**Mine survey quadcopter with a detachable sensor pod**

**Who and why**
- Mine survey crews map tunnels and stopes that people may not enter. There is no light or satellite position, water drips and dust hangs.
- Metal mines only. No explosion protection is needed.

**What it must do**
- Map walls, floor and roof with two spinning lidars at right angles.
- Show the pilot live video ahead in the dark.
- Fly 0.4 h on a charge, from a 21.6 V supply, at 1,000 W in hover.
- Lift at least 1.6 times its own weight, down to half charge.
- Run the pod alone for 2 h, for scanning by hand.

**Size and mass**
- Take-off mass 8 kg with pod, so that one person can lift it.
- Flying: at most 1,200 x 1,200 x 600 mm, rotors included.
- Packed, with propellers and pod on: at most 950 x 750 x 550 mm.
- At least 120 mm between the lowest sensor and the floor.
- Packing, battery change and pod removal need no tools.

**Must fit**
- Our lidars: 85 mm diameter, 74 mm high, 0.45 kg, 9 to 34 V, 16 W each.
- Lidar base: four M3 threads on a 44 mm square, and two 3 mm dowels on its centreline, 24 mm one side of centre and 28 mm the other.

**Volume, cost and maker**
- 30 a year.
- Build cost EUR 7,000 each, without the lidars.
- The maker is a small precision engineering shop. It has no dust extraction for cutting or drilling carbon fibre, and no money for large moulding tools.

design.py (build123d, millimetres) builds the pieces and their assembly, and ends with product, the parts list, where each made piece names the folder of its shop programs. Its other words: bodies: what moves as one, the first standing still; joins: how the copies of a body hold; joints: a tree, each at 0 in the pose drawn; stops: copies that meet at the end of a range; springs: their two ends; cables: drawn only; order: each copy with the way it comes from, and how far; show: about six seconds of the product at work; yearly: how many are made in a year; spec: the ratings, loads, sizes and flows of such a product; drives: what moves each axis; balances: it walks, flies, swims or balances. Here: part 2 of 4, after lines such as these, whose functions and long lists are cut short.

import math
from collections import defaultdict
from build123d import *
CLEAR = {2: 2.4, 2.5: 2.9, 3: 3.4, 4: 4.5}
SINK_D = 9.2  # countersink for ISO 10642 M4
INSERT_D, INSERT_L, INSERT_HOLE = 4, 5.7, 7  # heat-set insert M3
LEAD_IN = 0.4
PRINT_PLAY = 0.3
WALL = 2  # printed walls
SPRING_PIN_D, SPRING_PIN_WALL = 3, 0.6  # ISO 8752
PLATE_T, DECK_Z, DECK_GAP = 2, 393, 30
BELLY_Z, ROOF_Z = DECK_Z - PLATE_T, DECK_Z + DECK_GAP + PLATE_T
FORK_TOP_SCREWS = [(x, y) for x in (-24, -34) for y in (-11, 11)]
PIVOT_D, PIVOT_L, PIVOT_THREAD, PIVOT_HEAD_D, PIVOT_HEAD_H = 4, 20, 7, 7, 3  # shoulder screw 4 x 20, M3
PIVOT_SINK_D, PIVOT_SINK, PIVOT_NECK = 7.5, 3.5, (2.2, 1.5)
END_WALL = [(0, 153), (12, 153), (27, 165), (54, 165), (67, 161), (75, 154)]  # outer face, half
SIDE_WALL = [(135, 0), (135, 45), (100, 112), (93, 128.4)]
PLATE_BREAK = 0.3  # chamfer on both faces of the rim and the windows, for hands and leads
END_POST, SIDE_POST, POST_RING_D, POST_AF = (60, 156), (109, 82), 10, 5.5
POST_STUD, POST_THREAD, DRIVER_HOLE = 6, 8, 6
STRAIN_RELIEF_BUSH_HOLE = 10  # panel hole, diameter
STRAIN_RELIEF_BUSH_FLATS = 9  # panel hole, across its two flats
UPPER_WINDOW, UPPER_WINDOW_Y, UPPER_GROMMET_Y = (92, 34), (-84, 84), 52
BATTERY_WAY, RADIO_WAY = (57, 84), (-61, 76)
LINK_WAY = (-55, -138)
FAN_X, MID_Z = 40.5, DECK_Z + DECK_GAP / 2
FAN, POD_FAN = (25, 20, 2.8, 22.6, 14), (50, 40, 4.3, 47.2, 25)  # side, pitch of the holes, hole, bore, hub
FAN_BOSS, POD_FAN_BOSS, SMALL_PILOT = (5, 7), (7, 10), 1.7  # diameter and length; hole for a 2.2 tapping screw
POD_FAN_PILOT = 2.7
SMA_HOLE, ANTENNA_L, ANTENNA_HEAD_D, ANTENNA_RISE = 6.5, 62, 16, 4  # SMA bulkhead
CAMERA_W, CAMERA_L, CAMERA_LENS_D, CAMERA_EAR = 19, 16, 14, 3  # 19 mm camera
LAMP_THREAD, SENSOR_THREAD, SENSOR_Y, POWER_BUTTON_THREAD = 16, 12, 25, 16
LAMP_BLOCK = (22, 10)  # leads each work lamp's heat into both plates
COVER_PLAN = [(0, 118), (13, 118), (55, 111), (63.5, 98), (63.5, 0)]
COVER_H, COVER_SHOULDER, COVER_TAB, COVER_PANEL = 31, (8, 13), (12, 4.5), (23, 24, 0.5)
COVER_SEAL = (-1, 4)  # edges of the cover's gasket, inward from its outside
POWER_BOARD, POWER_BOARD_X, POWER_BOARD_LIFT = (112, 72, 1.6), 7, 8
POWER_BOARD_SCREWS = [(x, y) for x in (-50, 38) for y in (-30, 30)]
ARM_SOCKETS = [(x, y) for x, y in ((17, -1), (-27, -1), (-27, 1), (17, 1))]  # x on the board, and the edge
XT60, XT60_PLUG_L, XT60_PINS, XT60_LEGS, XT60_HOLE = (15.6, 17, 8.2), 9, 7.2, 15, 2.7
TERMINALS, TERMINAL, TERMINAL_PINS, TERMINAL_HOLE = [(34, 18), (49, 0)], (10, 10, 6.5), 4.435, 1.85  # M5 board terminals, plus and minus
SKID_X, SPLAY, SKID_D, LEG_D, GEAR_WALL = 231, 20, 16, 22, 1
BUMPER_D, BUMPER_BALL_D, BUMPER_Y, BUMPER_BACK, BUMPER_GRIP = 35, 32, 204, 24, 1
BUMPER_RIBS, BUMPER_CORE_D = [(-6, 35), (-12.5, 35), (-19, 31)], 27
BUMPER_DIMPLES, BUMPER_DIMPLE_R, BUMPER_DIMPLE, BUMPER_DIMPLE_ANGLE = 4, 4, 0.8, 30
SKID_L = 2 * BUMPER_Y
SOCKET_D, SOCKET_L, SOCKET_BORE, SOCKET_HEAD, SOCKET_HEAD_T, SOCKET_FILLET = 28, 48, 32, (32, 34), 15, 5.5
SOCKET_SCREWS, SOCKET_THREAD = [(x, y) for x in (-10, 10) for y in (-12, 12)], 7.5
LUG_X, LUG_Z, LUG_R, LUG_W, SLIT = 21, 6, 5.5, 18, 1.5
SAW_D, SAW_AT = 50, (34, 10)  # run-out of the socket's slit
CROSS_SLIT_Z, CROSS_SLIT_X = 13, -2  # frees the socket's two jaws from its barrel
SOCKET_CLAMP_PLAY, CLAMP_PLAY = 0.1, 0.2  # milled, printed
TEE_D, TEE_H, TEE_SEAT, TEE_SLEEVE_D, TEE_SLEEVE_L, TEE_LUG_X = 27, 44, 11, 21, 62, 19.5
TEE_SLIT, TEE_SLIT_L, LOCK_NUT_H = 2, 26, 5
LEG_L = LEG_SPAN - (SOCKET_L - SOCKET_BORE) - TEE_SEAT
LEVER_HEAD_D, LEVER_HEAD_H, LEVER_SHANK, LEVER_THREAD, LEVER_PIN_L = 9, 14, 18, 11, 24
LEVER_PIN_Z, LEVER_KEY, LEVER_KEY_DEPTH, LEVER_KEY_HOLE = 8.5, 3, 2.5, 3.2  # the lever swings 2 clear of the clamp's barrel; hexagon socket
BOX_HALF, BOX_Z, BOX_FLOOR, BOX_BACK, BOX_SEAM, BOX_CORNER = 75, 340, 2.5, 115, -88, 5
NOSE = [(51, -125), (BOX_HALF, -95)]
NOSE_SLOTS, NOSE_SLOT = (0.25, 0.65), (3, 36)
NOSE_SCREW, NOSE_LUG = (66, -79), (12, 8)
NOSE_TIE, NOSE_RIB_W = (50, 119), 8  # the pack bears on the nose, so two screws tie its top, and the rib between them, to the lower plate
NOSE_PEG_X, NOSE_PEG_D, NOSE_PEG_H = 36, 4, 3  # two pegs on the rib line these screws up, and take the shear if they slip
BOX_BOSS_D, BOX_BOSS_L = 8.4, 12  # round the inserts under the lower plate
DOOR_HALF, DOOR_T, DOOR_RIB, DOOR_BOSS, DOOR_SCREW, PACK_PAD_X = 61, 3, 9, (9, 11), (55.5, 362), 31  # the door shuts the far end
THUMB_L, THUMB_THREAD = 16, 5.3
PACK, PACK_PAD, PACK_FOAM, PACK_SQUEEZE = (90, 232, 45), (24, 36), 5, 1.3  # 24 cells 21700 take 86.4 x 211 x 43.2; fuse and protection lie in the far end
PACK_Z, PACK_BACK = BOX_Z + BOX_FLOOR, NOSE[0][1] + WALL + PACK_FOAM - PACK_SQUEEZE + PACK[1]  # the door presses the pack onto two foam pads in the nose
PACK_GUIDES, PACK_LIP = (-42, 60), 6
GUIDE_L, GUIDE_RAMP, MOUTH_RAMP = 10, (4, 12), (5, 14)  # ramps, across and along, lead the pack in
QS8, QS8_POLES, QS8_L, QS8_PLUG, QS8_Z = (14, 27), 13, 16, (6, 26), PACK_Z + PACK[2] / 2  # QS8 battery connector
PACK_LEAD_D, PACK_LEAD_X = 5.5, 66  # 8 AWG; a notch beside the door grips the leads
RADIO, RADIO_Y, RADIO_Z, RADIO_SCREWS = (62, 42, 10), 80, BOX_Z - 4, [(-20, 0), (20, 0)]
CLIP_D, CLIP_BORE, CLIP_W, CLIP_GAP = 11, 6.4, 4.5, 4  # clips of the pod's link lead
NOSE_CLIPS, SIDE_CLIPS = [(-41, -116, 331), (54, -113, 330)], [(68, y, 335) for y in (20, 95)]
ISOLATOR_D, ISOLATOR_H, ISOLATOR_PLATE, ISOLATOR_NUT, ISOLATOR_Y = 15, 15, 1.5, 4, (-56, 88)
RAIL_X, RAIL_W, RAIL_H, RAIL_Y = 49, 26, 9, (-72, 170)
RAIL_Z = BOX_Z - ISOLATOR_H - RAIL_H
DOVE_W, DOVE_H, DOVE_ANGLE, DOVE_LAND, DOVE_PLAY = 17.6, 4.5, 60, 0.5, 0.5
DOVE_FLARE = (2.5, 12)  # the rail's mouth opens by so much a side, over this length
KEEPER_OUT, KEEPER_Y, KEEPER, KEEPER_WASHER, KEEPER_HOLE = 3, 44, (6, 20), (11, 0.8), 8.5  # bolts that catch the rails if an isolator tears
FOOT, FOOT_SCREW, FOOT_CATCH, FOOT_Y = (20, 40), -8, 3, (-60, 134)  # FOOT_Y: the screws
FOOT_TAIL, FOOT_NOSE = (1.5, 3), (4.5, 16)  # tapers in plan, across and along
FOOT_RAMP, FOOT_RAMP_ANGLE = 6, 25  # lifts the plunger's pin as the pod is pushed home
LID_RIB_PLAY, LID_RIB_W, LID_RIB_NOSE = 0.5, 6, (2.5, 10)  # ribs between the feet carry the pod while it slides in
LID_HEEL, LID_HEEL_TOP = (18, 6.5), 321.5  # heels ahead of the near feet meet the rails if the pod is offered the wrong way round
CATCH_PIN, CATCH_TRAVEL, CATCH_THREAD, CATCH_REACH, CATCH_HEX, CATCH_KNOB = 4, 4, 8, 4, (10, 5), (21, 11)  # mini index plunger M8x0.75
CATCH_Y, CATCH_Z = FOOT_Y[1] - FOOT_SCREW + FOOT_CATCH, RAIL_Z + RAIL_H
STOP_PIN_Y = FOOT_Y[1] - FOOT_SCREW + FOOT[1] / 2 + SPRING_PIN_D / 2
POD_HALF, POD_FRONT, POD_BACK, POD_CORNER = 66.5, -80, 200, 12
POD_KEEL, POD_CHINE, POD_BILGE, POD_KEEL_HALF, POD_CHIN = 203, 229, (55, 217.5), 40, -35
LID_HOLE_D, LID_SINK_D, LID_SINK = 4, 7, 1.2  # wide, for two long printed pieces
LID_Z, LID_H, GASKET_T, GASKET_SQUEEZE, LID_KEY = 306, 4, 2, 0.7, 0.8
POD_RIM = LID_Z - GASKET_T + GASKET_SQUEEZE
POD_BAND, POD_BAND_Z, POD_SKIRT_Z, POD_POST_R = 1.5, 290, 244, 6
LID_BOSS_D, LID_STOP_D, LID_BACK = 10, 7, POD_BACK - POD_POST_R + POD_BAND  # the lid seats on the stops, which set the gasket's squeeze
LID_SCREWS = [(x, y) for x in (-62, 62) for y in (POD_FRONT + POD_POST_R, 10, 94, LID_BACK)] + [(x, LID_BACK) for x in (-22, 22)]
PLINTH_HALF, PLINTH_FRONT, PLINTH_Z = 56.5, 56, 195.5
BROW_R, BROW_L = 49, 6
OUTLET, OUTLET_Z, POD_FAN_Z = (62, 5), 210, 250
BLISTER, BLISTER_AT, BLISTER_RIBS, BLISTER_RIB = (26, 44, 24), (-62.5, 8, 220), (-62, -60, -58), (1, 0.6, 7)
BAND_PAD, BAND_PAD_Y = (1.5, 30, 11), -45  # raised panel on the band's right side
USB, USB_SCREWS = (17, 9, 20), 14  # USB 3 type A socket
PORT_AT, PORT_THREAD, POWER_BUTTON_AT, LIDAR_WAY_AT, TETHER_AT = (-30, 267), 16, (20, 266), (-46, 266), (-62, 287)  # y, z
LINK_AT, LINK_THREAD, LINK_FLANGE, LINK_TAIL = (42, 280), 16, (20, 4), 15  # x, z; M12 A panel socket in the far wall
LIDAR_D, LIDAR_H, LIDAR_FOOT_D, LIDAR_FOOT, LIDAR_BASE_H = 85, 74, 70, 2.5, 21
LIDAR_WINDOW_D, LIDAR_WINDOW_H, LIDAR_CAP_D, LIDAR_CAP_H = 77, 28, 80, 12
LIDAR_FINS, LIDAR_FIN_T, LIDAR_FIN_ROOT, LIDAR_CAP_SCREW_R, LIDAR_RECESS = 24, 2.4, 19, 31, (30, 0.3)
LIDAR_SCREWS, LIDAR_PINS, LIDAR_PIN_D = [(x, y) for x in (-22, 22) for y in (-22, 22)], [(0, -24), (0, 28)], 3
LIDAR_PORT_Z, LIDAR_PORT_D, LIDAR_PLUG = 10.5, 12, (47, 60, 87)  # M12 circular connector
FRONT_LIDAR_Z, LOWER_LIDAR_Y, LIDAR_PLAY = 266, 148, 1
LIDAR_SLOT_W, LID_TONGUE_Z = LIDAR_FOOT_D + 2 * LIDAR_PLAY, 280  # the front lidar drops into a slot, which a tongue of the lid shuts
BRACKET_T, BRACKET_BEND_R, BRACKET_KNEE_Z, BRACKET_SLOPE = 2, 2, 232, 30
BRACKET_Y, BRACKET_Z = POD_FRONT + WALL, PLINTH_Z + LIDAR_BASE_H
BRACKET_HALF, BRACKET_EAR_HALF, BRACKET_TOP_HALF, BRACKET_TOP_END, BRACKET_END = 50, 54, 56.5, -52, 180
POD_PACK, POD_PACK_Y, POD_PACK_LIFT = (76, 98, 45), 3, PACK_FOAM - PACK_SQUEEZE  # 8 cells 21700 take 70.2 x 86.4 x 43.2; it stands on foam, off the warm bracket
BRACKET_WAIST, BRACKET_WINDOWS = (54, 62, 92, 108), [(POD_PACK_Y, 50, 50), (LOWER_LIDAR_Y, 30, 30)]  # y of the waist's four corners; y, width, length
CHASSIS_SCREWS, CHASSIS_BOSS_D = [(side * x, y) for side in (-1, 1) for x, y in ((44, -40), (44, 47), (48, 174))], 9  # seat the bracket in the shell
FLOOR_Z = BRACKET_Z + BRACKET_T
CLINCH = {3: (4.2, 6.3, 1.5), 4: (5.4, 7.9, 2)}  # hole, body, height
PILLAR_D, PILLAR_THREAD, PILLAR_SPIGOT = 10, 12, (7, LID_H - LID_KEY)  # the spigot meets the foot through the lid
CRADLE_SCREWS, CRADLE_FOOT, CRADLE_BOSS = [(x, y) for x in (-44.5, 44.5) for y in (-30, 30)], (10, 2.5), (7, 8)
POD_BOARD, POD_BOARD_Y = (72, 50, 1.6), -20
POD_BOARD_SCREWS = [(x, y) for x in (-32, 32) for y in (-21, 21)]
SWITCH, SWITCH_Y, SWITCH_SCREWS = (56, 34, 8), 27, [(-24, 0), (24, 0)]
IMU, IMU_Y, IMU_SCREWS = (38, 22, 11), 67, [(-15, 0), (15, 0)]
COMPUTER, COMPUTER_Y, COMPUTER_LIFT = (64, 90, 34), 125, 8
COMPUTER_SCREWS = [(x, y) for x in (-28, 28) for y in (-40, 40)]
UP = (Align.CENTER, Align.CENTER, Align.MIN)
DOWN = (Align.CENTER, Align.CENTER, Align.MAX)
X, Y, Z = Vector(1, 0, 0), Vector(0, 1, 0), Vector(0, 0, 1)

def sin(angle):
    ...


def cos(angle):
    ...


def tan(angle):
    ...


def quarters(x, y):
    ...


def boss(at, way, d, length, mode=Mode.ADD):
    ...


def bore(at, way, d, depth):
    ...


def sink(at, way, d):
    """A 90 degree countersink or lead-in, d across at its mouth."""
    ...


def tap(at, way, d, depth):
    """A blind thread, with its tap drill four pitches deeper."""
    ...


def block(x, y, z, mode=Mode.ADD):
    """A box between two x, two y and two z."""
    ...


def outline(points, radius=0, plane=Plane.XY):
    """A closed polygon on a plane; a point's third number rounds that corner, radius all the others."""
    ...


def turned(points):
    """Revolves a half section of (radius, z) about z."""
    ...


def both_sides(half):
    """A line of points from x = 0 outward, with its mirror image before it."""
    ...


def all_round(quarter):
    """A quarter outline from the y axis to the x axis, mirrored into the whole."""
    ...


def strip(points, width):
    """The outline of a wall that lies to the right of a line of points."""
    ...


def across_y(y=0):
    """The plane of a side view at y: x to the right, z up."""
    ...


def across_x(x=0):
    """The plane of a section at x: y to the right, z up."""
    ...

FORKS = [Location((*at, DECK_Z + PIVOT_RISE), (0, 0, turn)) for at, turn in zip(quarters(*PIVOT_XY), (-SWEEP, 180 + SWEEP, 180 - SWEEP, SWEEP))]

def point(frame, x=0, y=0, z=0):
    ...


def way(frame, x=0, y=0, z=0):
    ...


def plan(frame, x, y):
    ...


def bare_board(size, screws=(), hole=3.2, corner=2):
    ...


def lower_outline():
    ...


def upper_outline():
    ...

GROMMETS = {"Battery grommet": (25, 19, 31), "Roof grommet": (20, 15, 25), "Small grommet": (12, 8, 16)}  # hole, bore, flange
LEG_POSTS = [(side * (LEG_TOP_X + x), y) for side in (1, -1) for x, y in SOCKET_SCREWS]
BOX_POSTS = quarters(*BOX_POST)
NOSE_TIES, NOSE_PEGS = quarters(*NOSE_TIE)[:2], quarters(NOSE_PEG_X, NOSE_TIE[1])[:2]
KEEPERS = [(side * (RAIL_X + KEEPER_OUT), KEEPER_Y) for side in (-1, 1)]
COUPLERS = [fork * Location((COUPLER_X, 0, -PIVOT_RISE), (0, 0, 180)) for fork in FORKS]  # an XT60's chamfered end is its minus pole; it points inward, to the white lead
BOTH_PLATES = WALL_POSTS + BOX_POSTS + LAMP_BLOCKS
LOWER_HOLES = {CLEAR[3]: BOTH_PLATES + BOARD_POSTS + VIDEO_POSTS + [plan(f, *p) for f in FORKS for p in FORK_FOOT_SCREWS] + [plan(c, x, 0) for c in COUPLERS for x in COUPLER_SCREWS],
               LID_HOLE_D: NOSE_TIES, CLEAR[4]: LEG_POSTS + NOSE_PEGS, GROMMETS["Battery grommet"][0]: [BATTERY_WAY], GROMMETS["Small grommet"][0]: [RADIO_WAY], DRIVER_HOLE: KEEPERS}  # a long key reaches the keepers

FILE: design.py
UPPER_HOLES = {CLEAR[3]: BOTH_PLATES + [plan(f, *p) for f in FORKS for p in FORK_TOP_SCREWS], CLEAR[4]: LEG_POSTS,
               GROMMETS["Roof grommet"][0]: [(0, -UPPER_GROMMET_Y), (0, UPPER_GROMMET_Y)], DRIVER_HOLE: KEEPERS}


def round_holes(holes):
    with BuildSketch() as pattern:
        for d, places in holes.items():
            with Locations(*places):
                Circle(d / 2)
    return pattern.sketch


def lower_holes():
    with BuildSketch() as holes:
        with Locations(LINK_WAY):
            Circle(STRAIN_RELIEF_BUSH_HOLE / 2)
            Rectangle(STRAIN_RELIEF_BUSH_HOLE, STRAIN_RELIEF_BUSH_FLATS, mode=Mode.INTERSECT)
        with Locations(*[Location((0, 0, -DECK_Z)) * coupler for coupler in COUPLERS]):
            RectangleRounded(XT60[0] - 1, XT60[2] - 1, 1)
        add(round_holes(LOWER_HOLES))
    return holes.sketch


def centre_plate(shape, holes):
    with BuildPart() as plate:
        extrude(shape, PLATE_T, dir=Z)
        levels = plate.edges().group_by(Axis.Z)
        chamfer(levels[0] + levels[-1], PLATE_BREAK)
        extrude(holes, PLATE_T, dir=Z, mode=Mode.SUBTRACT)
    return plate.part


def make_lower_plate():
    return centre_plate(lower_outline(), lower_holes())


def make_upper_plate():
    return centre_plate(upper_outline(), round_holes(UPPER_HOLES))


def post_rings(places):
    for x, y in places:
        for z in (0, DECK_GAP - 6):
            boss((x, y, z), Z, POST_RING_D, 6)
        bore((x, y, 0), Z, POST_AF / cos(30) + PRINT_PLAY, DECK_GAP)


def fan_screws(size):
    return quarters(size[1] / 2, size[1] / 2)


def fan_seat(frame, size, post, pilot):
    """Air opening and four screw bosses behind a wall's outer face; the frame's z points out."""
    inward = way(frame, z=-1)
    for x, y in fan_screws(size):
        boss(point(frame, x, y), inward, *post)
        bore(point(frame, x, y), inward, pilot, post[1])
    bore(frame.position, inward, size[3], post[1])


def make_fan_wall():
    with BuildPart() as wall:
        extrude(strip([(x, -y) for x, y in both_sides(END_WALL)][::-1], WALL), DECK_GAP, dir=Z)
        post_rings(quarters(*END_POST)[:2])
        fan_seat(Location((FAN_X, -END_WALL[2][1], DECK_GAP / 2), (90, 0, 0)), FAN, FAN_BOSS, SMALL_PILOT)
        bore((0, -END_WALL[0][1], DECK_GAP / 2), Y, SMA_HOLE, WALL)
    return wall.part


def make_camera_wall():
    # The far end of the body
    face, half, mid = END_WALL[0][1], CAMERA_W / 2, DECK_GAP / 2
    with BuildPart() as wall:
        extrude(strip(both_sides(END_WALL), WALL), DECK_GAP, dir=Z)
        post_rings(quarters(*END_POST)[2:])
        for side in (-1, 1):
            block((side * half, side * (half + CAMERA_EAR)), (face - 1, face - WALL - CAMERA_L), (mid - 7, mid + 7))
            bore((side * half, face - WALL - CAMERA_L / 2, mid), X * side, CLEAR[2], CAMERA_EAR)
            bore((side * FAN_X, END_WALL[2][1], mid), -Y, LAMP_THREAD + PRINT_PLAY, WALL)
        bore((0, face, mid), -Y, CAMERA_LENS_D + 2 * PRINT_PLAY, WALL)
    return wall.part


def make_lamp_block():
    with BuildPart() as lamp_block:
        Box(*LAMP_BLOCK, DECK_GAP)
        bore((0, -LAMP_BLOCK[1] / 2, 0), Y, LAMP_THREAD, LAMP_BLOCK[1])
        bore((0, 0, -DECK_GAP / 2), Z, 3, DECK_GAP)
    return lamp_block.part


def make_side_wall():
    line = SIDE_WALL[:0:-1] + [(x, -y) for x, y in SIDE_WALL[1:]]
    with BuildPart() as wall:
        extrude(strip(line, WALL), DECK_GAP, dir=Z)
        post_rings([(SIDE_POST[0], y) for y in (-SIDE_POST[1], SIDE_POST[1])])
        bore((SIDE_WALL[0][0], SENSOR_Y, DECK_GAP / 2), -X, SENSOR_THREAD + PRINT_PLAY, WALL)
    return wall.part


def cover_plan(inset):
    return outline(all_round([(x - inset * (x > 20), y - inset) for x, y in COVER_PLAN[:-1]]))


def cover_body(inset):
    half, (run, drop) = COVER_PLAN[-1][0] - inset, COVER_SHOULDER
    top = COVER_H - inset
    with BuildPart() as body:
        extrude(cover_plan(inset), top, dir=Z)
        section = outline([(-half - 0.3, 0), (half + 0.3, 0), (half + 0.3, top - drop, 20), (half - run, top + 0.3), (run - half, top + 0.3), (-half - 0.3, top - drop, 20)], plane=across_y())
        extrude(section, 2 * COVER_PLAN[0][1], both=True, mode=Mode.INTERSECT)
    return body.part


def make_top_cover():
    (tab_w, tab_t), (w, h, deep) = COVER_TAB, COVER_PANEL
    with BuildPart() as cover:
        add(cover_body(0))
        for x, y in BOX_POSTS:
            with BuildSketch():
                with Locations((x - math.copysign(tab_w / 2, x), y)):
                    SlotCenterToCenter(tab_w, tab_w)
            extrude(amount=tab_t)
            bore((x, y, 0), Z, CLEAR[3], tab_t)
        add(cover_body(WALL), mode=Mode.SUBTRACT)
        extrude(cover_plan(COVER_SEAL[0] - PRINT_PLAY), GASKET_T - GASKET_SQUEEZE, dir=Z, mode=Mode.SUBTRACT)  # the tabs seat, and set the gasket's squeeze
        for side in (-1, 1):
            block((-w / 2, w / 2), (side * (COVER_PLAN[0][1] - deep), side * 2 * COVER_PLAN[0][1]), (COVER_H - 2 - h, COVER_H - 2), Mode.SUBTRACT)
    return cover.part


def make_cover_gasket():
    with BuildPart() as gasket:  # closed-cell foam; it keeps the water on the upper plate out of the body
        with BuildSketch():
            add(cover_plan(COVER_SEAL[0]))
            add(cover_plan(COVER_SEAL[1]), mode=Mode.SUBTRACT)
        extrude(amount=GASKET_T)
    return gasket.part


# ================================================================ Landing gear
def round_tube(d, length):
    # Stock woven carbon tube, bought cut to length
    with BuildPart() as tube:
        Cylinder(d / 2, length, align=UP)
        bore((0, 0, 0), Z, d - 2 * GEAR_WALL, length)
    return tube.part


def make_leg():
    return round_tube(LEG_D, LEG_L)


def make_skid():
    return round_tube(SKID_D, SKID_L)


SOCKET_TOP = Location((0, 0, SOCKET_L), (0, SPLAY, 0))  # the face that lies on the lower plate


def socket_section(z=0):
    with BuildSketch() as section:
        Circle(SOCKET_D / 2)
        Rectangle(LUG_X + LUG_R + 1, LUG_W, align=(Align.MIN, Align.CENTER))
        fillet(section.vertices().filter_by(lambda v: 0 < v.X < SOCKET_D / 2), SOCKET_FILLET)
    return Plane.XY.offset(z) * section.sketch


def socket_side(y=0):
    half, rib, neck = SOCKET_HEAD[0] / 2, SOCKET_D / 2 + 0.3, SOCKET_L - SOCKET_HEAD_T
    out, low, high = LUG_X + LUG_R, 0, LUG_Z + LUG_R
    return outline([(-half, low), (out, low, LUG_R), (out, high, LUG_R), (rib, high, SOCKET_FILLET), (rib, neck - 6, SOCKET_FILLET), (half, neck), (half, SOCKET_L - half * tan(SPLAY)),
                    (-half, SOCKET_L + half * tan(SPLAY))], plane=across_y(y))


def make_leg_socket():
    with BuildPart() as socket:
        extrude(socket_section(), SOCKET_L)
        with Locations((0, 0, SOCKET_L - SOCKET_HEAD_T)):
            Box(*SOCKET_HEAD, SOCKET_L, align=UP)
        extrude(socket_side(), SOCKET_HEAD[1], both=True, mode=Mode.INTERSECT)
        bore((0, 0, 0), Z, LEG_D + SOCKET_CLAMP_PLAY, SOCKET_BORE)
        sink((0, 0, 0), Z, LEG_D + SOCKET_CLAMP_PLAY + 2 * LEAD_IN)
        block((CROSS_SLIT_X, LUG_X + LUG_R), (-SOCKET_D, SOCKET_D), (CROSS_SLIT_Z, CROSS_SLIT_Z + SLIT), Mode.SUBTRACT)
        with BuildSketch(across_y()):
            with Locations((SAW_AT[0], SAW_AT[1] - SAW_D / 2)):
                SlotCenterToCenter(SAW_D, SAW_D, rotation=90)
        extrude(amount=SLIT / 2, both=True, mode=Mode.SUBTRACT)
        bore((LUG_X, 0, LUG_Z), Y, CLEAR[4], LUG_W)
        bore((LUG_X, 0, LUG_Z), -Y, 4, LUG_W)
        for x, y in SOCKET_SCREWS:
            tap(point(SOCKET_TOP, x, y), way(SOCKET_TOP, z=-1), 4, SOCKET_THREAD)
    return socket.part


def make_tee():
    lug = (-TEE_LUG_X, TEE_H - LUG_Z)
    with BuildPart() as tee:
        with BuildSketch(Plane.XY):
            Ellipse(TEE_SLEEVE_D / 2 - 0.5, TEE_SLEEVE_D)
        with BuildSketch(Plane.XY.offset(TEE_SEAT)):
            Ellipse(TEE_D / 2 - 0.4, TEE_D / 2 + 2)
        with BuildSketch(Plane.XY.offset(2 * TEE_SEAT)):
            Ellipse(TEE_D / 2 - 0.2, TEE_D / 2 - 0.1)
        loft()
        boss((0, 0, TEE_SEAT + 4), Z, TEE_D, TEE_H - TEE_SEAT - 4)
        boss((0, -TEE_SLEEVE_L / 2, 0), Y, TEE_SLEEVE_D, TEE_SLEEVE_L)
        for side in (-1, 1):
            boss((0, side * TEE_SLEEVE_L / 2, 0), Y * -side, TEE_SLEEVE_D + 2, 4)
        tab = outline([(0, TEE_H), (lug[0] - LUG_R, TEE_H, LUG_R), (lug[0] - LUG_R, lug[1] - LUG_R, LUG_R), (-TEE_D / 2 + 3, lug[1] - 3 * LUG_R), (0, lug[1] - 3 * LUG_R)], plane=across_y())
        extrude(tab, LUG_W / 2, both=True)
        bore((0, 0, TEE_SEAT), Z, LEG_D + CLAMP_PLAY, TEE_H)
        sink((0, 0, TEE_H), -Z, LEG_D + CLAMP_PLAY + 2 * LEAD_IN)
        bore((0, -TEE_SLEEVE_L / 2, 0), Y, SKID_D + PRINT_PLAY, TEE_SLEEVE_L)
        block((-TEE_H, 0), (-TEE_SLIT / 2, TEE_SLIT / 2), (TEE_H - TEE_SLIT_L, TEE_H), Mode.SUBTRACT)
        bore((lug[0], -LUG_W, lug[1]), Y, CLEAR[4], 2 * LUG_W)
        with BuildSketch(across_y(LOCK_NUT_H - LUG_W / 2)):
            with Locations(lug):
                RegularPolygon(3.5 + PRINT_PLAY / 2, 6, major_radius=False)
        extrude(amount=LUG_W, mode=Mode.SUBTRACT)
    return tee.part


def lever_screw_section():
    r = LEVER_HEAD_D / 2
    return [(0, -LEVER_SHANK), (2 - 0.5, -LEVER_SHANK), (2, 0.5 - LEVER_SHANK), (2, 0), (r, 0), (r, LEVER_HEAD_H - 0.6), (r - 0.6, LEVER_HEAD_H), (0, LEVER_HEAD_H)]


def make_lever_screw():
    with BuildPart() as screw:
        turned(lever_screw_section())
        bore((-LEVER_HEAD_D, 0, LEVER_PIN_Z), X, SPRING_PIN_D, 2 * LEVER_HEAD_D)
        bore((0, 0, LEVER_HEAD_H), -Z, LEVER_KEY + 0.1, LEVER_KEY_HOLE)
        hex_socket(LEVER_HEAD_H, LEVER_KEY + 0.05, LEVER_KEY_DEPTH)
    return screw.part


def bumper_body():
    with BuildPart() as body:
        Sphere(BUMPER_BALL_D / 2)
        boss((0, 0, -BUMPER_BACK), Z, BUMPER_CORE_D, BUMPER_BACK)
        for z, d in BUMPER_RIBS:
            turned([(0, z - 2.5), (d / 2, z - 2.5, 2.2), (d / 2, z + 2.5, 2.2), (0, z + 2.5)])
        reach = BUMPER_BALL_D / 2 + BUMPER_DIMPLE_R - BUMPER_DIMPLE
        with PolarLocations(reach * sin(BUMPER_DIMPLE_ANGLE), BUMPER_DIMPLES, 45):
            with Locations((0, 0, reach * cos(BUMPER_DIMPLE_ANGLE))):
                Sphere(BUMPER_DIMPLE_R, mode=Mode.SUBTRACT)
    return body.part


def make_bumper():
    with BuildPart() as bumper:
        add(bumper_body())
        bore((0, 0, 0), -Z, SKID_D - BUMPER_GRIP, BUMPER_BACK)
    return bumper.part


# ================================================================ Battery box and pod mount
ISOLATORS = [(x, y) for x in (-RAIL_X, RAIL_X) for y in ISOLATOR_Y]
NOSE_SCREWS = [(side * NOSE_SCREW[0], NOSE_SCREW[1]) for side in (1, -1)]
DOOR_SCREWS = [(side * DOOR_SCREW[0], DOOR_SCREW[1]) for side in (1, -1)]  # x and z
GUIDE_X = PACK[0] / 2 + PRINT_PLAY
MOUTH_X = GUIDE_X + MOUTH_RAMP[0]

def clip(at, along):
    """An open ring on a stem under the box's floor; the lead snaps in from the side."""
    start, aside = Vector(at) - along * CLIP_W / 2, along.cross(Z)
    with BuildPart() as ring:
        boss(start, along, CLIP_D, CLIP_W)
        with Locations((*at[:2], BOX_Z)):
            Box(CLIP_W, CLIP_W, BOX_Z - at[2], align=DOWN)
        bore(start, along, CLIP_BORE, CLIP_W)
        with Locations(Vector(at) + aside * CLIP_W):
            Box(2 * CLIP_W, 2 * CLIP_W, CLIP_GAP, mode=Mode.SUBTRACT)
    return ring.part


def pack_guide(side, start, end, ramp):
    """A wall beside the pack, straight from start to end, with a ramp toward the door."""
    line = [(GUIDE_X, start), (GUIDE_X, end), (GUIDE_X + ramp[0], end + ramp[1])]
    wall = line + [(x + WALL, y) for x, y in line[::-1]]
    extrude(outline([(side * x, y) for x, y in wall], plane=Plane.XY.offset(BOX_Z)), PACK_Z + PACK[2] - BOX_Z)


def make_battery_box():
    floor, inner, end, lip = BOX_Z + BOX_FLOOR, BOX_HALF - WALL, BOX_BACK - WALL, PACK_Z + PACK[2] + PRINT_PLAY
    with BuildPart() as box:
        extrude(outline([(-BOX_HALF, BOX_SEAM), (BOX_HALF, BOX_SEAM), (BOX_HALF, BOX_BACK, BOX_CORNER), (-BOX_HALF, BOX_BACK, BOX_CORNER)], plane=Plane.XY.offset(BOX_Z)), BELLY_Z - BOX_Z)
        room = outline([(-inner, BOX_SEAM), (inner, BOX_SEAM), (inner, end, BOX_CORNER - WALL), (-inner, end, BOX_CORNER - WALL)], plane=Plane.XY.offset(floor))
        extrude(room, BELLY_Z - floor, mode=Mode.SUBTRACT)
        block((-MOUTH_X, MOUTH_X), (end, BOX_BACK), (floor, BELLY_Z), Mode.SUBTRACT)
        for side in (-1, 1):  # side guides, whose lips hold the pack down
            pack_guide(side, end - MOUTH_RAMP[1] - GUIDE_L / 2, end - MOUTH_RAMP[1], MOUTH_RAMP)
            for y in PACK_GUIDES:
                front, back = y - GUIDE_L / 2, y + GUIDE_L / 2
                pack_guide(side, front, back, GUIDE_RAMP)
                block((side * GUIDE_X, side * inner), (y - WALL / 2, y + WALL / 2), (floor, BELLY_Z))
                block((side * GUIDE_X, side * (GUIDE_X + WALL)), (front, back), (floor, BELLY_Z))
                section = outline([(front, lip), (y, lip), (back, BELLY_Z - 1), (back, BELLY_Z), (front, BELLY_Z)], plane=across_x(side * GUIDE_X))
                extrude(section, PACK_LIP, dir=X * -side)
        for x, y in BOX_POSTS:
            boss((x, y, BELLY_Z), -Z, BOX_BOSS_D, BOX_BOSS_L)
            block((x, math.copysign(inner, x)), (y - BOX_BOSS_D / 2, y + BOX_BOSS_D / 2), (BELLY_Z - BOX_BOSS_L, BELLY_Z))
            bore((x, y, BELLY_Z), -Z, INSERT_D, INSERT_HOLE)
        for x, z in DOOR_SCREWS:
            boss((x, BOX_BACK, z), -Y, DOOR_BOSS[0], INSERT_HOLE + WALL)
            bore((x, BOX_BACK, z), -Y, INSERT_D, INSERT_HOLE)
        with BuildSketch(across_y(BOX_BACK)):
            with Locations((PACK_LEAD_X, BELLY_Z)):
                SlotCenterToCenter(2 * (BELLY_Z - QS8_Z) + QS8_POLES, PACK_LEAD_D + 0.1, rotation=90)
        extrude(amount=WALL, mode=Mode.SUBTRACT)
        for x, y in ISOLATORS:
            bore((x, y, BOX_Z), Z, CLEAR[4], BOX_FLOOR)
        for x, y in KEEPERS + [RADIO_WAY]:
            bore((x, y, BOX_Z), Z, KEEPER_HOLE, BOX_FLOOR)
        for x, y in RADIO_SCREWS:  # wells keep these heads away from the pack
            boss((x, RADIO_Y + y, RADIO_Z), Z, 11, BOX_Z - RADIO_Z)
            bore((x, RADIO_Y + y, RADIO_Z), Z, CLEAR[3], BOX_FLOOR)
            bore((x, RADIO_Y + y, RADIO_Z + BOX_FLOOR), Z, 7, BOX_Z - RADIO_Z)
        for x, y in NOSE_SCREWS:
            bore((x, y, BOX_Z), Z, CLEAR[3], BOX_FLOOR)
        for at in SIDE_CLIPS:
            add(clip(at, Y))
    return box.part


def make_battery_nose():
    line = [(BOX_HALF, BOX_SEAM), *NOSE[::-1], *[(-x, y) for x, y in NOSE], (-BOX_HALF, BOX_SEAM)]
    floor, (lug_w, lug_h), (ax, ay), (bx, by) = BOX_Z + BOX_FLOOR, NOSE_LUG, *NOSE
    with BuildPart() as nose:
        extrude(strip(line, WALL).moved(Pos(Z=BOX_Z)), BELLY_Z - BOX_Z, dir=Z)
        extrude(outline(line, plane=Plane.XY.offset(BOX_Z)), BOX_FLOOR)
        block((-NOSE_TIE[0], NOSE_TIE[0]), (ay + WALL, ay + WALL + NOSE_RIB_W), (PACK_Z + PACK[2] + PRINT_PLAY, BELLY_Z))
        for x, y in NOSE_PEGS:
            boss((x, y, BELLY_Z), Z, NOSE_PEG_D, NOSE_PEG_H)
        chamfer(nose.edges().group_by(Axis.Z)[-1], 2 * LEAD_IN)
        for x, y in NOSE_TIES:
            boss((x, y, BELLY_Z), -Z, BOX_BOSS_D, BOX_BOSS_L)
            bore((x, y, BELLY_Z), -Z, INSERT_D, INSERT_HOLE)
        for x, y in NOSE_SCREWS:
            side = math.copysign(1, x)
            block((x - lug_w / 2, x + lug_w / 2), (by, y + lug_w / 2), (floor, floor + lug_h))
            bore((x, y, floor), Z, INSERT_D, INSERT_HOLE)
            for share in NOSE_SLOTS:
                at = (side * (ax + (bx - ax) * share), ay + (by - ay) * share, BELLY_Z - NOSE_SLOT[1] / 2 - 5)
                with Locations(Location(at, (0, 0, side * math.degrees(math.atan2(by - ay, bx - ax))))):
                    Box(NOSE_SLOT[0], 3 * WALL, NOSE_SLOT[1], mode=Mode.SUBTRACT)
        for at in NOSE_CLIPS:
            add(clip(at, X))
    return nose.part


def make_battery_door():
    # The pack's plug goes in through the window, so the door comes off only with the aircraft dead
    low, high, (plug_w, plug_h) = BOX_Z + WALL, BELLY_Z - WALL, QS8
    with BuildPart() as door:
        block((-DOOR_HALF, DOOR_HALF), (BOX_BACK, BOX_BACK + DOOR_T), (low, high))
        for z in (low + DOOR_T, high):
            block((-DOOR_HALF, DOOR_HALF), (BOX_BACK, BOX_BACK + DOOR_RIB), (z - DOOR_T, z))
        for x in (-PACK_PAD_X, PACK_PAD_X):
            block((x - DOOR_T, x + DOOR_T), (PACK_BACK, BOX_BACK), (QS8_Z - PACK_PAD[1] / 2, QS8_Z + PACK_PAD[1] / 2))
        for x, z in DOOR_SCREWS:
            cheek = math.copysign(MOUTH_X - 2 * PRINT_PLAY, x)
            block((cheek, cheek - math.copysign(DOOR_T, x)), (BOX_BACK - WALL, BOX_BACK), (BOX_Z + BOX_FLOOR + PRINT_PLAY, high))
            block((x - DOOR_T / 2, x + DOOR_T / 2), (BOX_BACK, BOX_BACK + DOOR_RIB), (low, high))
            boss((x, BOX_BACK, z), Y, *DOOR_BOSS)
            bore((x, BOX_BACK, z), Y, INSERT_D, DOOR_BOSS[1])
        with BuildSketch(across_y(BOX_BACK)):
            with Locations((0, QS8_Z)):
                RectangleRounded(plug_w + 4, plug_h + 4, 1.5)
        extrude(amount=-DOOR_T, mode=Mode.SUBTRACT)
    return door.part


def make_pack_pad():
    with BuildPart() as pad:
        with BuildSketch():
            RectangleRounded(*PACK_PAD, 4)
        extrude(amount=PACK_FOAM)
    return pad.part


def dovetail(root, z, y, land=0):
    """The dovetail across y, widest at z, narrowing downward; land: the upright edge at its mouth."""
    neck, low = root / 2 - (DOVE_H - land) / tan(DOVE_ANGLE), z - DOVE_H
    side = [(root / 2, z), (neck, low + land)] + [(neck, low)] * bool(land)
    return outline(side + [(-x, h) for x, h in side[::-1]], plane=across_y(y))


def rail(catch):
    (front, back), (flare, flare_l) = RAIL_Y, DOVE_FLARE
    with BuildPart() as bar:
        block((-RAIL_W / 2, RAIL_W / 2), RAIL_Y, (0, RAIL_H))
        loft([dovetail(DOVE_W + 2 * grow, DOVE_H, y, DOVE_LAND) for grow, y in ((flare, front), (0, front + flare_l), (0, back))], ruled=True, mode=Mode.SUBTRACT)
        for y in ISOLATOR_Y:
            bore((0, y, DOVE_H), Z, CLEAR[4], RAIL_H)
            sink((0, y, DOVE_H), Z, SINK_D)
        if catch:
            bore((0, CATCH_Y, DOVE_H), Z, CATCH_THREAD, RAIL_H)
        bore((0, STOP_PIN_Y, DOVE_H), Z, SPRING_PIN_D, RAIL_H)
        bore((-KEEPER_OUT if catch else KEEPER_OUT, KEEPER_Y, DOVE_H), Z, 3, RAIL_H)
    return bar.part


def make_plain_rail():
    return rail(False)


def make_catch_rail():
    return rail(True)


FOOT_Z = LID_Z + LID_H - LID_KEY
FOOT_H = RAIL_Z + DOVE_H - DOVE_PLAY - FOOT_Z
FOOT_ROOT = DOVE_W - 2 * DOVE_PLAY / tan(DOVE_ANGLE) - 0.1
FOOT_RAMP_Y = FOOT[1] / 2 - FOOT_RAMP / tan(FOOT_RAMP_ANGLE)


def foot_head():
    """The dovetail from above, with its edges blunted and its ends tapered."""
    x, y = FOOT_ROOT / 2 - 0.3, FOOT[1] / 2
    edge = [(x - FOOT_NOSE[0], y), (x, y - FOOT_NOSE[1]), (x, FOOT_TAIL[1] - y), (x - FOOT_TAIL[0], -y)]
    return outline(both_sides(edge))


def make_pod_foot():
    with BuildPart() as foot:
        extrude(dovetail(FOOT_ROOT, FOOT_H, 0), FOOT[1] / 2, both=True)
        extrude(foot_head(), FOOT_H, dir=Z, mode=Mode.INTERSECT)
        Box(*FOOT, FOOT_H - DOVE_H, align=UP)
        extrude(outline([(FOOT_RAMP_Y, FOOT_H), (FOOT[1] / 2, FOOT_H - FOOT_RAMP), (FOOT[1] / 2, FOOT_H)], plane=across_x()), FOOT[0], both=True, mode=Mode.SUBTRACT)
        bore((0, FOOT_SCREW, 0), Z, CLEAR[4], FOOT_H)
        sink((0, FOOT_SCREW, FOOT_H), -Z, SINK_D)
        bore((0, FOOT_CATCH, 0), Z, CLEAR[CATCH_PIN], FOOT_H)
    return foot.part


# ================================================================ Pod
def pod_hull(inset):
    """The shell's outside, or with the wall as inset the room in it."""
    half, front, back, keel = POD_HALF - inset, POD_FRONT + inset, POD_BACK - inset, POD_KEEL + inset
    top, lean = POD_RIM + inset, inset * tan(22.5)
    side = [(half + 1, top), (half + 1, POD_CHINE + lean + 1), (POD_BILGE[0] - inset * cos(45), POD_BILGE[1] + inset * cos(45)), (POD_KEEL_HALF + 8 - lean, keel, 10 - inset)]
    with BuildPart() as hull:
        extrude(outline([(-half, front), (half, front), (half, back), (-half, back)], POD_CORNER - inset, Plane.XY.offset(keel - 1)), top - keel + 1)
        if not inset:  # corner posts below the waist
            extrude(outline([(-half, front), (half, front), (half, back), (-half, back)], POD_POST_R, Plane.XY.offset(keel)), POD_SKIRT_Z - keel)
        extrude(outline(side + [(-p[0], *p[1:]) for p in side[::-1]], plane=across_y()), 2 * POD_BACK, both=True, mode=Mode.INTERSECT)
        chin = [(front - 1, top), (front - 1, POD_CHINE + tan(30) + inset * tan(30)), (POD_CHIN + inset * tan(15) + 1 / tan(30), keel - 1), (back + 1, keel - 1), (back + 1, top)]
        extrude(outline(chin, plane=across_x()), 2 * POD_HALF, both=True, mode=Mode.INTERSECT)
        half, front = PLINTH_HALF - inset, PLINTH_FRONT + inset
        extrude(outline([(-half, front), (half, front), (half, back), (-half, back)], 3 - inset, Plane.XY.offset(PLINTH_Z + inset)), POD_CHINE - PLINTH_Z - 4)
    return hull.part


def rim_plan(z=0, inset=0):
    half, front, back = POD_HALF + POD_BAND - inset, POD_FRONT + inset, POD_BACK + POD_BAND - inset
    return outline([(-half, front), (half, front), (half, back), (-half, back)], max(POD_POST_R - inset, 1), Plane.XY.offset(z))


def rim_opening(z=0):
    """The way into the shell, between the bosses of the lid's screws."""
    half, front, back = POD_HALF - WALL, POD_FRONT + WALL, POD_BACK - WALL
    with BuildSketch() as opening:
        add(outline([(-half, front), (half, front), (half, back), (-half, back)], POD_CORNER - WALL))
        with Locations(*LID_SCREWS):
            Circle(LID_BOSS_D / 2, mode=Mode.SUBTRACT)
    return Plane.XY.offset(z) * opening.sketch


def make_pod_shell():
    bx, by, bz = BLISTER_AT
    with BuildPart() as seats:
        for x, y in CHASSIS_SCREWS:
            boss((x, y, BRACKET_Z), -Z, CHASSIS_BOSS_D, BRACKET_Z - PLINTH_Z)
        add(pod_hull(WALL / 2), mode=Mode.INTERSECT)
    with BuildPart() as shell:
        add(pod_hull(0))
        extrude(rim_plan(POD_BAND_Z), POD_RIM - POD_BAND_Z)
        with Locations(BLISTER_AT):
            Box(*BLISTER)
        with Locations(*[(x, by - BLISTER[1] / 2, bz - BLISTER[2] / 2 + WALL) for x in BLISTER_RIBS]):
            Box(*BLISTER_RIB, align=(Align.CENTER, Align.MAX, Align.MIN))
        with Locations((POD_HALF + POD_BAND, BAND_PAD_Y, POD_BAND_Z)):
            Box(*BAND_PAD, align=(Align.MIN, Align.CENTER, Align.MIN))
        add(pod_hull(WALL), mode=Mode.SUBTRACT)
        add(seats.part)
        for x, y in CHASSIS_SCREWS:
            bore((x, y, BRACKET_Z), -Z, INSERT_D, INSERT_HOLE)
        for x, y in LID_SCREWS:
            boss((x, y, POD_RIM), -Z, LID_BOSS_D, POD_RIM - POD_BAND_Z - 3)
            boss((x, y, POD_RIM), Z, LID_STOP_D, LID_Z - POD_RIM)
            bore((x, y, LID_Z), -Z, INSERT_D, INSERT_HOLE)
        bore((0, POD_FRONT, FRONT_LIDAR_Z), Y, LIDAR_SLOT_W, WALL)
        block((-LIDAR_SLOT_W / 2, LIDAR_SLOT_W / 2), (POD_FRONT, POD_FRONT + WALL), (FRONT_LIDAR_Z, POD_RIM), Mode.SUBTRACT)
        bore((0, LOWER_LIDAR_Y, PLINTH_Z), Z, LIDAR_D + 2 * LIDAR_PLAY, WALL)
        block((-OUTLET[0] / 2, OUTLET[0] / 2), (POD_FRONT, POD_CHIN + 4), (OUTLET_Z - OUTLET[1] / 2, OUTLET_Z + OUTLET[1] / 2), Mode.SUBTRACT)
        fan_seat(Location((0, POD_BACK, POD_FAN_Z), (-90, 0, 0)), POD_FAN, POD_FAN_BOSS, POD_FAN_PILOT)
        bore((LINK_AT[0], POD_BACK, LINK_AT[1]), -Y, LINK_THREAD + PRINT_PLAY, WALL)
        bore((-POD_HALF, *PORT_AT), X, PORT_THREAD + PRINT_PLAY, WALL)
        bore((POD_HALF, *POWER_BUTTON_AT), -X, POWER_BUTTON_THREAD + PRINT_PLAY, WALL)
        bore((POD_HALF, *LIDAR_WAY_AT), -X, GROMMETS["Small grommet"][0], WALL)
        bore((POD_HALF, *TETHER_AT), -X, 2, WALL)
        block((bx - BLISTER[0] / 2, bx + BLISTER[0] / 2), (by - USB[0] / 2 - PRINT_PLAY, by + USB[0] / 2 + PRINT_PLAY), (bz - USB[1] / 2 + 4 - PRINT_PLAY, bz + USB[1] / 2 + 4 + PRINT_PLAY), Mode.SUBTRACT)
        for y in (-USB_SCREWS, USB_SCREWS):
            bore((bx - BLISTER[0] / 2, by + y, bz + 4), X, SMALL_PILOT, 8)
    return shell.part


def gasket_plan():
    with BuildSketch() as gasket:
        add(rim_plan())
        add(rim_opening(), mode=Mode.SUBTRACT)
        with Locations(*LID_SCREWS):
            Circle((LID_STOP_D + PRINT_PLAY) / 2, mode=Mode.SUBTRACT)
        with Locations((0, POD_FRONT)):
            Rectangle(LIDAR_SLOT_W, 4 * WALL, mode=Mode.SUBTRACT)
    return gasket.sketch


def make_pod_gasket():
    with BuildPart() as gasket:  # closed-cell foam; it keeps drips out of the ventilated pod
        extrude(gasket_plan(), GASKET_T)
    return gasket.part


FEET = [(x, y) for x in (-RAIL_X, RAIL_X) for y in FOOT_Y]


def lid_rib():
    """A dovetail from the near foot to the far one, a little under their size."""
    start, end = (y - FOOT_SCREW + way_in * (FOOT[1] / 2 + 1) for y, way_in in zip(FOOT_Y, (1, -1)))
    root, top, (taper, taper_l) = FOOT_ROOT - 2 * LID_RIB_PLAY, FOOT_Z + FOOT_H - PRINT_PLAY, LID_RIB_NOSE
    half = root / 2 - 0.6
    with BuildPart() as rib:
        extrude(dovetail(root, top, start), end - start, dir=Y)
        extrude(outline(both_sides([(half - taper, end), (half, end - taper_l), (half, start)]), plane=Plane.XY.offset(LID_Z)), top - LID_Z, mode=Mode.INTERSECT)
        block((-LID_RIB_W / 2, LID_RIB_W / 2), (start, end), (LID_Z + LID_H, top))
    return rib.part


def make_pod_lid():
    top, rib = LID_Z + LID_H, lid_rib()
    with BuildPart() as lid:
        extrude(rim_plan(LID_Z), LID_H)
        fillet(lid.edges().group_by(Axis.Z)[-1], 2)
        with BuildSketch(Plane.XY.offset(LID_Z)):  # hollow between ribs
            with Locations((0, (POD_FRONT + POD_BACK) / 2 + 8)):
                with GridLocations(0, 60, 1, 4):
                    RectangleRounded(2 * RAIL_X - FOOT[0] - 4, 57, 4)
        extrude(amount=LID_H - WALL, mode=Mode.SUBTRACT)
        with BuildSketch(across_y(POD_FRONT)):
            with Locations((0, FRONT_LIDAR_Z)):
                Circle(BROW_R)
            with Locations((0, LID_Z)):
                Rectangle(2 * BROW_R, BROW_R, align=(Align.CENTER, Align.MIN), mode=Mode.INTERSECT)
        extrude(amount=BROW_L, both=True)
        bore((0, POD_FRONT, FRONT_LIDAR_Z), -Y, LIDAR_D + 2 * LIDAR_PLAY, BROW_L)
        block((PRINT_PLAY - LIDAR_SLOT_W / 2, LIDAR_SLOT_W / 2 - PRINT_PLAY), (POD_FRONT, BRACKET_Y - PRINT_PLAY), (LID_TONGUE_Z, LID_Z))
        bore((0, POD_FRONT, FRONT_LIDAR_Z), Y, LIDAR_SLOT_W, WALL)
        with Locations((-RAIL_X, 0), (RAIL_X, 0)):
            add(rib)
            with Locations((0, POD_FRONT, LID_Z)):
                Box(*LID_HEEL, LID_HEEL_TOP - LID_Z, align=(Align.CENTER, Align.MIN, Align.MIN))
        for x, y in FEET:
            with Locations((x, y - FOOT_SCREW, FOOT_Z)):
                Box(FOOT[0] + PRINT_PLAY, FOOT[1] + PRINT_PLAY, LID_KEY, align=UP, mode=Mode.SUBTRACT)
            bore((x, y, LID_Z), Z, CLEAR[4] if y == FOOT_Y[0] else PILLAR_SPIGOT[0] + 2 * PRINT_PLAY, LID_H)
        for x, y in LID_SCREWS:
            bore((x, y, LID_Z), Z, LID_HOLE_D, LID_H)
            bore((x, y, top), -Z, LID_SINK_D, LID_SINK)
    return lid.part


FRONT_LIDAR = Location((0, BRACKET_Y, FRONT_LIDAR_Z), (90, 0, 0))
LOWER_LIDAR = Location((0, LOWER_LIDAR_Y, BRACKET_Z), (180, 0, 0)) * Location((0, 0, 0), (0, 0, 90))
BRACKET_HEEL_Y = BRACKET_Y + (BRACKET_KNEE_Z - BRACKET_Z) / tan(BRACKET_SLOPE)
BRACKET_CORNERS = [(BRACKET_END, BRACKET_Z), (BRACKET_HEEL_Y, BRACKET_Z), (BRACKET_Y, BRACKET_KNEE_Z), (BRACKET_Y, LID_Z), (BRACKET_TOP_END, LID_Z)]  # outside, y and z
LIDAR_HOLES = [(*p, CLEAR[3]) for p in LIDAR_SCREWS] + [(*p, LIDAR_PIN_D + 0.2) for p in LIDAR_PINS]
FLOOR_HOLES = ([(*plan(LOWER_LIDAR, x, y), d) for x, y, d in LIDAR_HOLES] + [(x, POD_PACK_Y + y, CLINCH[3][0]) for x, y in CRADLE_SCREWS]
               + [(x, COMPUTER_Y + y, CLINCH[3][0]) for x, y in COMPUTER_SCREWS] + [(x, IMU_Y + y, CLEAR[3]) for x, y in IMU_SCREWS] + [(x, FOOT_Y[1], CLEAR[4]) for x in (-RAIL_X, RAIL_X)]
               + [(x, y, LID_HOLE_D) for x, y in CHASSIS_SCREWS])


def bracket_floor_edge():
    """The right edge of the bracket's floor, from its end forward; the lower lidar's cable rises at its waist."""
    waist = COMPUTER[0] / 2 + 4
    return [(BRACKET_EAR_HALF, BRACKET_END), *zip((BRACKET_EAR_HALF, waist, waist, BRACKET_HALF), BRACKET_WAIST[::-1])]


def bracket_windows():
    with BuildSketch(Plane.XY.offset(BRACKET_Z)) as holes:
        for y, w, l in BRACKET_WINDOWS:
            with Locations((0, y)):
                RectangleRounded(w, l, 6)
    return holes.sketch


def make_lidar_bracket():
    # One bent plate holds both lidars square to each other; it hangs from the feet, and six seats in the shell stiffen its floor
    outer, (top_y, top_z) = BRACKET_BEND_R + BRACKET_T, BRACKET_CORNERS[-1]
    line = [Vector(*p) for p in BRACKET_CORNERS]
    normals = [(b - a).normalized().cross(Z) for a, b in zip(line, line[1:])]
    inner = [p + m * BRACKET_T for p, m in zip(line, [normals[0], *((m + n) / (1 + m.dot(n)) for m, n in zip(normals, normals[1:])), normals[-1]])]
    bent = lambda points, r: [(p.X, p.Y, r * (0 < k < len(points) - 1)) for k, p in enumerate(points)]
    edge = bracket_floor_edge() + [(BRACKET_HALF, BRACKET_Y - 1)]
    with BuildPart() as bracket:
        extrude(outline(bent(line, outer) + bent(inner, BRACKET_BEND_R)[::-1], plane=across_x()), BRACKET_TOP_HALF, both=True)
        for side in (-1, 1):
            waste = [(side * x, y) for x, y in edge] + [(side * POD_HALF, BRACKET_Y - 1), (side * POD_HALF, BRACKET_END)]
            extrude(outline(waste, plane=Plane.XY.offset(BRACKET_Z)), POD_BAND_Z - BRACKET_Z, mode=Mode.SUBTRACT)
        for x, y, d in FLOOR_HOLES:
            bore((x, y, BRACKET_Z), Z, d, BRACKET_T)
        extrude(bracket_windows(), BRACKET_T, mode=Mode.SUBTRACT)
        for x, y, d in LIDAR_HOLES:
            bore(point(FRONT_LIDAR, x, y), Y, d, BRACKET_T)
        for x in (-RAIL_X, RAIL_X):
            bore((x, FOOT_Y[0], top_z), -Z, CLINCH[4][0], BRACKET_T)
    return bracket.part


def make_pod_pillar():
    with BuildPart() as pillar:
        Cylinder(PILLAR_D / 2, LID_Z - FLOOR_Z, align=UP)
        Cylinder(PILLAR_SPIGOT[0] / 2, FOOT_Z - FLOOR_Z, align=UP)
        levels = pillar.edges().filter_by(GeomType.CIRCLE).group_by(Axis.Z)
        chamfer(levels[0] + levels[-1], LEAD_IN)
        tap((0, 0, 0), Z, 4, PILLAR_THREAD)
        tap((0, 0, FOOT_Z - FLOOR_Z), -Z, 4, PILLAR_THREAD)
    return pillar.part


CRADLE_TOP = POD_PACK_LIFT + POD_PACK[2] + WALL
CRADLE_BOSSES = [(x, POD_BOARD_Y - POD_PACK_Y + y) for x, y in POD_BOARD_SCREWS] + [(x, SWITCH_Y - POD_PACK_Y + y) for x, y in SWITCH_SCREWS]


def make_pack_cradle():
    # Holds the pod's pack down and carries the interface board and the Ethernet switch
    w, l, h = POD_PACK[0] + 2 * PRINT_PLAY, POD_PACK[1] + 2 * PRINT_PLAY, CRADLE_TOP - WALL
    with BuildPart() as cradle:
        Box(w + 2 * WALL, l + 2 * WALL, CRADLE_TOP, align=UP)
        for x, y in CRADLE_SCREWS:
            with Locations((x - math.copysign(1, x), y, 0)):
                Box(CRADLE_FOOT[0] + 2, CRADLE_FOOT[0], CRADLE_FOOT[1], align=UP)
            bore((x, y, 0), Z, CLEAR[3], CRADLE_FOOT[1])
        for x, y in CRADLE_BOSSES:
            boss((x, y, CRADLE_TOP), Z, *CRADLE_BOSS)
            bore((x, y, CRADLE_TOP - 1), Z, 2.3, CRADLE_BOSS[1] + 1)
        Box(w, l, h, align=UP, mode=Mode.SUBTRACT)
        Box(w - 24, 2 * l, h - 8, align=UP, mode=Mode.SUBTRACT)
        Box(2 * w, 44, h - 8, align=UP, mode=Mode.SUBTRACT)
    return cradle.part


def make_power_board():
    with BuildPart() as board:
        add(bare_board(POWER_BOARD, POWER_BOARD_SCREWS))
        with Locations(*TERMINALS):
            with GridLocations(TERMINAL_PINS, TERMINAL_PINS, 3, 3):
                Cylinder(TERMINAL_HOLE / 2, POWER_BOARD[2], align=UP, mode=Mode.SUBTRACT)
        for x, edge in ARM_SOCKETS:
            for side in (-1, 1):
                bore((x + side * XT60_PINS / 2, edge * (POWER_BOARD[1] / 2 - XT60_LEGS), 0), Z, XT60_HOLE, POWER_BOARD[2])
    return board.part


def make_interface_board():
    return bare_board(POD_BOARD, POD_BOARD_SCREWS)


# ---------------------------------------------------------------- Spinning lidar, bought whole
WINDOW_TOP = LIDAR_BASE_H + LIDAR_WINDOW_H
CAP_SCREWS = [(LIDAR_CAP_SCREW_R * cos(a), LIDAR_CAP_SCREW_R * sin(a)) for a in range(45, 360, 90)]


def make_lidar_base():
    r = LIDAR_CAP_D / 2
    with BuildPart() as base:
        turned([(0, 0), (LIDAR_FOOT_D / 2, 0), (LIDAR_FOOT_D / 2, LIDAR_FOOT), (r, LIDAR_FOOT), (r, LIDAR_BASE_H), (r - 5, LIDAR_BASE_H), (r - 5, 8), (14, 8), (14, 14), (4, 14), (4, WINDOW_TOP - 4), (0, WINDOW_TOP - 4)])
        with PolarLocations(r, LIDAR_FINS - 3, 30, 315):
            with Locations((0, 0, LIDAR_FOOT)):
                Box(LIDAR_D - LIDAR_CAP_D, LIDAR_FIN_T, LIDAR_BASE_H - LIDAR_FOOT, align=UP)
        boss((r - 2, 0, LIDAR_PORT_Z), X, LIDAR_PORT_D, LIDAR_PLUG[0] - r + 8)
        for x, y in LIDAR_PINS:
            boss((x, y, 0), -Z, LIDAR_PIN_D, BRACKET_T)
        for x, y in LIDAR_SCREWS:
            bore((x, y, 0), Z, 3, 6)
    return base.part


def make_lidar_turret():
    with BuildPart() as turret:  # motor ring, encoder disc and spindle
        turned([(14.3, 9), (20, 9), (20, 16), (32, 16), (32, 18), (9, 18), (9, WINDOW_TOP - 4), (4.02, WINDOW_TOP - 4), (4.02, 14.05), (14.3, 14.05)])
    return turret.part


def make_lidar_optics():
    with BuildPart() as optics:  # sender and receiver with their two lenses
        block((-27, 22), (-22, 22), (LIDAR_BASE_H + 3, WINDOW_TOP - 5))
        for y in (-11, 11):
            boss((22, y, LIDAR_BASE_H + 13), X, 18, 8)
        bore((0, 0, 0), Z, 18, LIDAR_H)
    return optics.part


def make_lidar_window():
    with BuildPart() as window:
        boss((0, 0, LIDAR_BASE_H), Z, LIDAR_WINDOW_D, LIDAR_WINDOW_H)
        bore((0, 0, LIDAR_BASE_H), Z, LIDAR_WINDOW_D - 4, LIDAR_WINDOW_H)
    return window.part

def make_lidar_cap():
    deck, tip = WINDOW_TOP + LIDAR_CAP_H, LIDAR_D / 2 - 0.3
    with BuildPart() as fin:
        extrude(outline([(LIDAR_FIN_ROOT, deck - 1), (LIDAR_CAP_D / 2 - 1, deck - 1), (LIDAR_CAP_D / 2 - 1, WINDOW_TOP + 4), (tip, WINDOW_TOP + 6), (tip, LIDAR_H, 2), (LIDAR_FIN_ROOT + 6, LIDAR_H)], plane=across_y()), LIDAR_FIN_T / 2, both=True)
    with BuildPart() as cap:
        boss((0, 0, WINDOW_TOP), Z, LIDAR_CAP_D, LIDAR_CAP_H)
        with PolarLocations(0, LIDAR_FINS, 180 / LIDAR_FINS):
            add(fin.part)
        bore((0, 0, WINDOW_TOP), Z, LIDAR_WINDOW_D - 4, 4)
        bore((0, 0, deck), -Z, *LIDAR_RECESS)
        for x, y in CAP_SCREWS:
            bore((x, y, deck), -Z, 2.5, 7)
    return cap.part


def make_lidar_plug_ring():
    start, end, _ = LIDAR_PLUG
    with BuildPart() as ring:
        boss((start, 0, 0), X, 14, end - start)
        for x in (start, end - 2):
            boss((x, 0, 0), X, 15, 2)
        bore((start, 0, 0), X, LIDAR_PORT_D, 6)
    return ring.part


def make_lidar_plug_boot():
    _, start, end = LIDAR_PLUG
    with BuildPart() as boot:
        boss((start, 0, 0), X, 16, end - start)
        chamfer(boot.edges().filter_by(GeomType.CIRCLE), 1)
        boss((end - 7, 0, 0), -Z, 9, 13)
    return boot.part


# ================================================================ Bought parts
SOCKET_KEY = {2: 1.5, 2.5: 2, 3: 2.5, 4: 3, 5: 3.5}


def shank(d, length, top=0):
    tip = 0.12 * d
    return [(0, -length), (d / 2 - tip, -length), (d / 2, tip - length), (d / 2, top)]


def hex_socket(z, across, depth):
    with BuildSketch(Plane.XY.offset(z)) as key:
        RegularPolygon(across / 2, 6, major_radius=False)
    extrude(key.sketch, -depth, mode=Mode.SUBTRACT)


def hexagon(z, across, height):
    with BuildSketch(Plane.XY.offset(z)) as flats:
        RegularPolygon(across / 2, 6, major_radius=False)
    extrude(flats.sketch, height)


def make_button_screw(d, length):
    head, high = 1.9 * d, 0.55 * d  # ISO 7380
    with BuildPart() as screw:
        with BuildSketch(Plane.XZ):
            with BuildLine():
                Polyline((0.39 * d, high), (0, high), *shank(d, length), (head / 2, 0), (head / 2, 0.15 * high))
                ThreePointArc((head / 2, 0.15 * high), (0.73 * d, 0.66 * high), (0.39 * d, high))
            make_face()
        revolve(axis=Axis.Z)
        hex_socket(high, SOCKET_KEY[d] - 0.5, 0.6 * high)
    return screw.part


def make_cap_screw(d, length):
    r = {2: 3.8, 2.5: 4.5, 3: 5.5}[d] / 2  # ISO 4762
    with BuildPart() as screw:
        turned([*shank(d, length), (r, 0), (r, 0.9 * d), (r - 0.1 * d, d), (0, d)])
        hex_socket(d, SOCKET_KEY[d], 0.55 * d)
    return screw.part


def make_countersunk_screw(d, length):
    with BuildPart() as screw:  # ISO 10642
        turned([*shank(d, length, -0.62 * d), (1.12 * d, 0), (0, 0)])
        hex_socket(0, SOCKET_KEY[d] - 0.5, 0.44 * d)
    return screw.part


def make_tapping_screw(d, length):
    r, high = 0.95 * d, 0.83 * d
    with BuildPart() as screw:
        turned([(0, -length), (0.1 * d, -length), (d / 2, 0.8 * d - length), (d / 2, 0), (r, 0), (r, 0.58 * high), (0.65 * r, high), (0, high)])
        with Locations((0, 0, high)):
            Box(d, 0.2 * d, high, mode=Mode.SUBTRACT)
            Box(0.2 * d, d, high, mode=Mode.SUBTRACT)
    return screw.part


def make_thumb_screw():
    with BuildPart() as screw:  # its waist runs in an insert of the door, which keeps it there
        turned([*shank(3, THUMB_L, THUMB_THREAD - THUMB_L), (1.1, THUMB_THREAD - THUMB_L), (1.1, 0), (3, 0), (3, 5), (6, 5), (6, 7.2), (5.7, 7.5), (0, 7.5)])
    return screw.part


def make_pivot_screw():
    r, top, (neck_d, neck) = (PIVOT_D - 0.04) / 2, PIVOT_L + PIVOT_HEAD_H, PIVOT_NECK
    with BuildPart() as screw:
        turned([*shank(3, PIVOT_THREAD, -neck), (neck_d / 2, -neck), (neck_d / 2, 0), (r, 0), (r, PIVOT_L), (PIVOT_HEAD_D / 2, PIVOT_L), (PIVOT_HEAD_D / 2, top - 0.3), (PIVOT_HEAD_D / 2 - 0.3, top), (0, top)])
        hex_socket(top, 2, 1.5)
    return screw.part
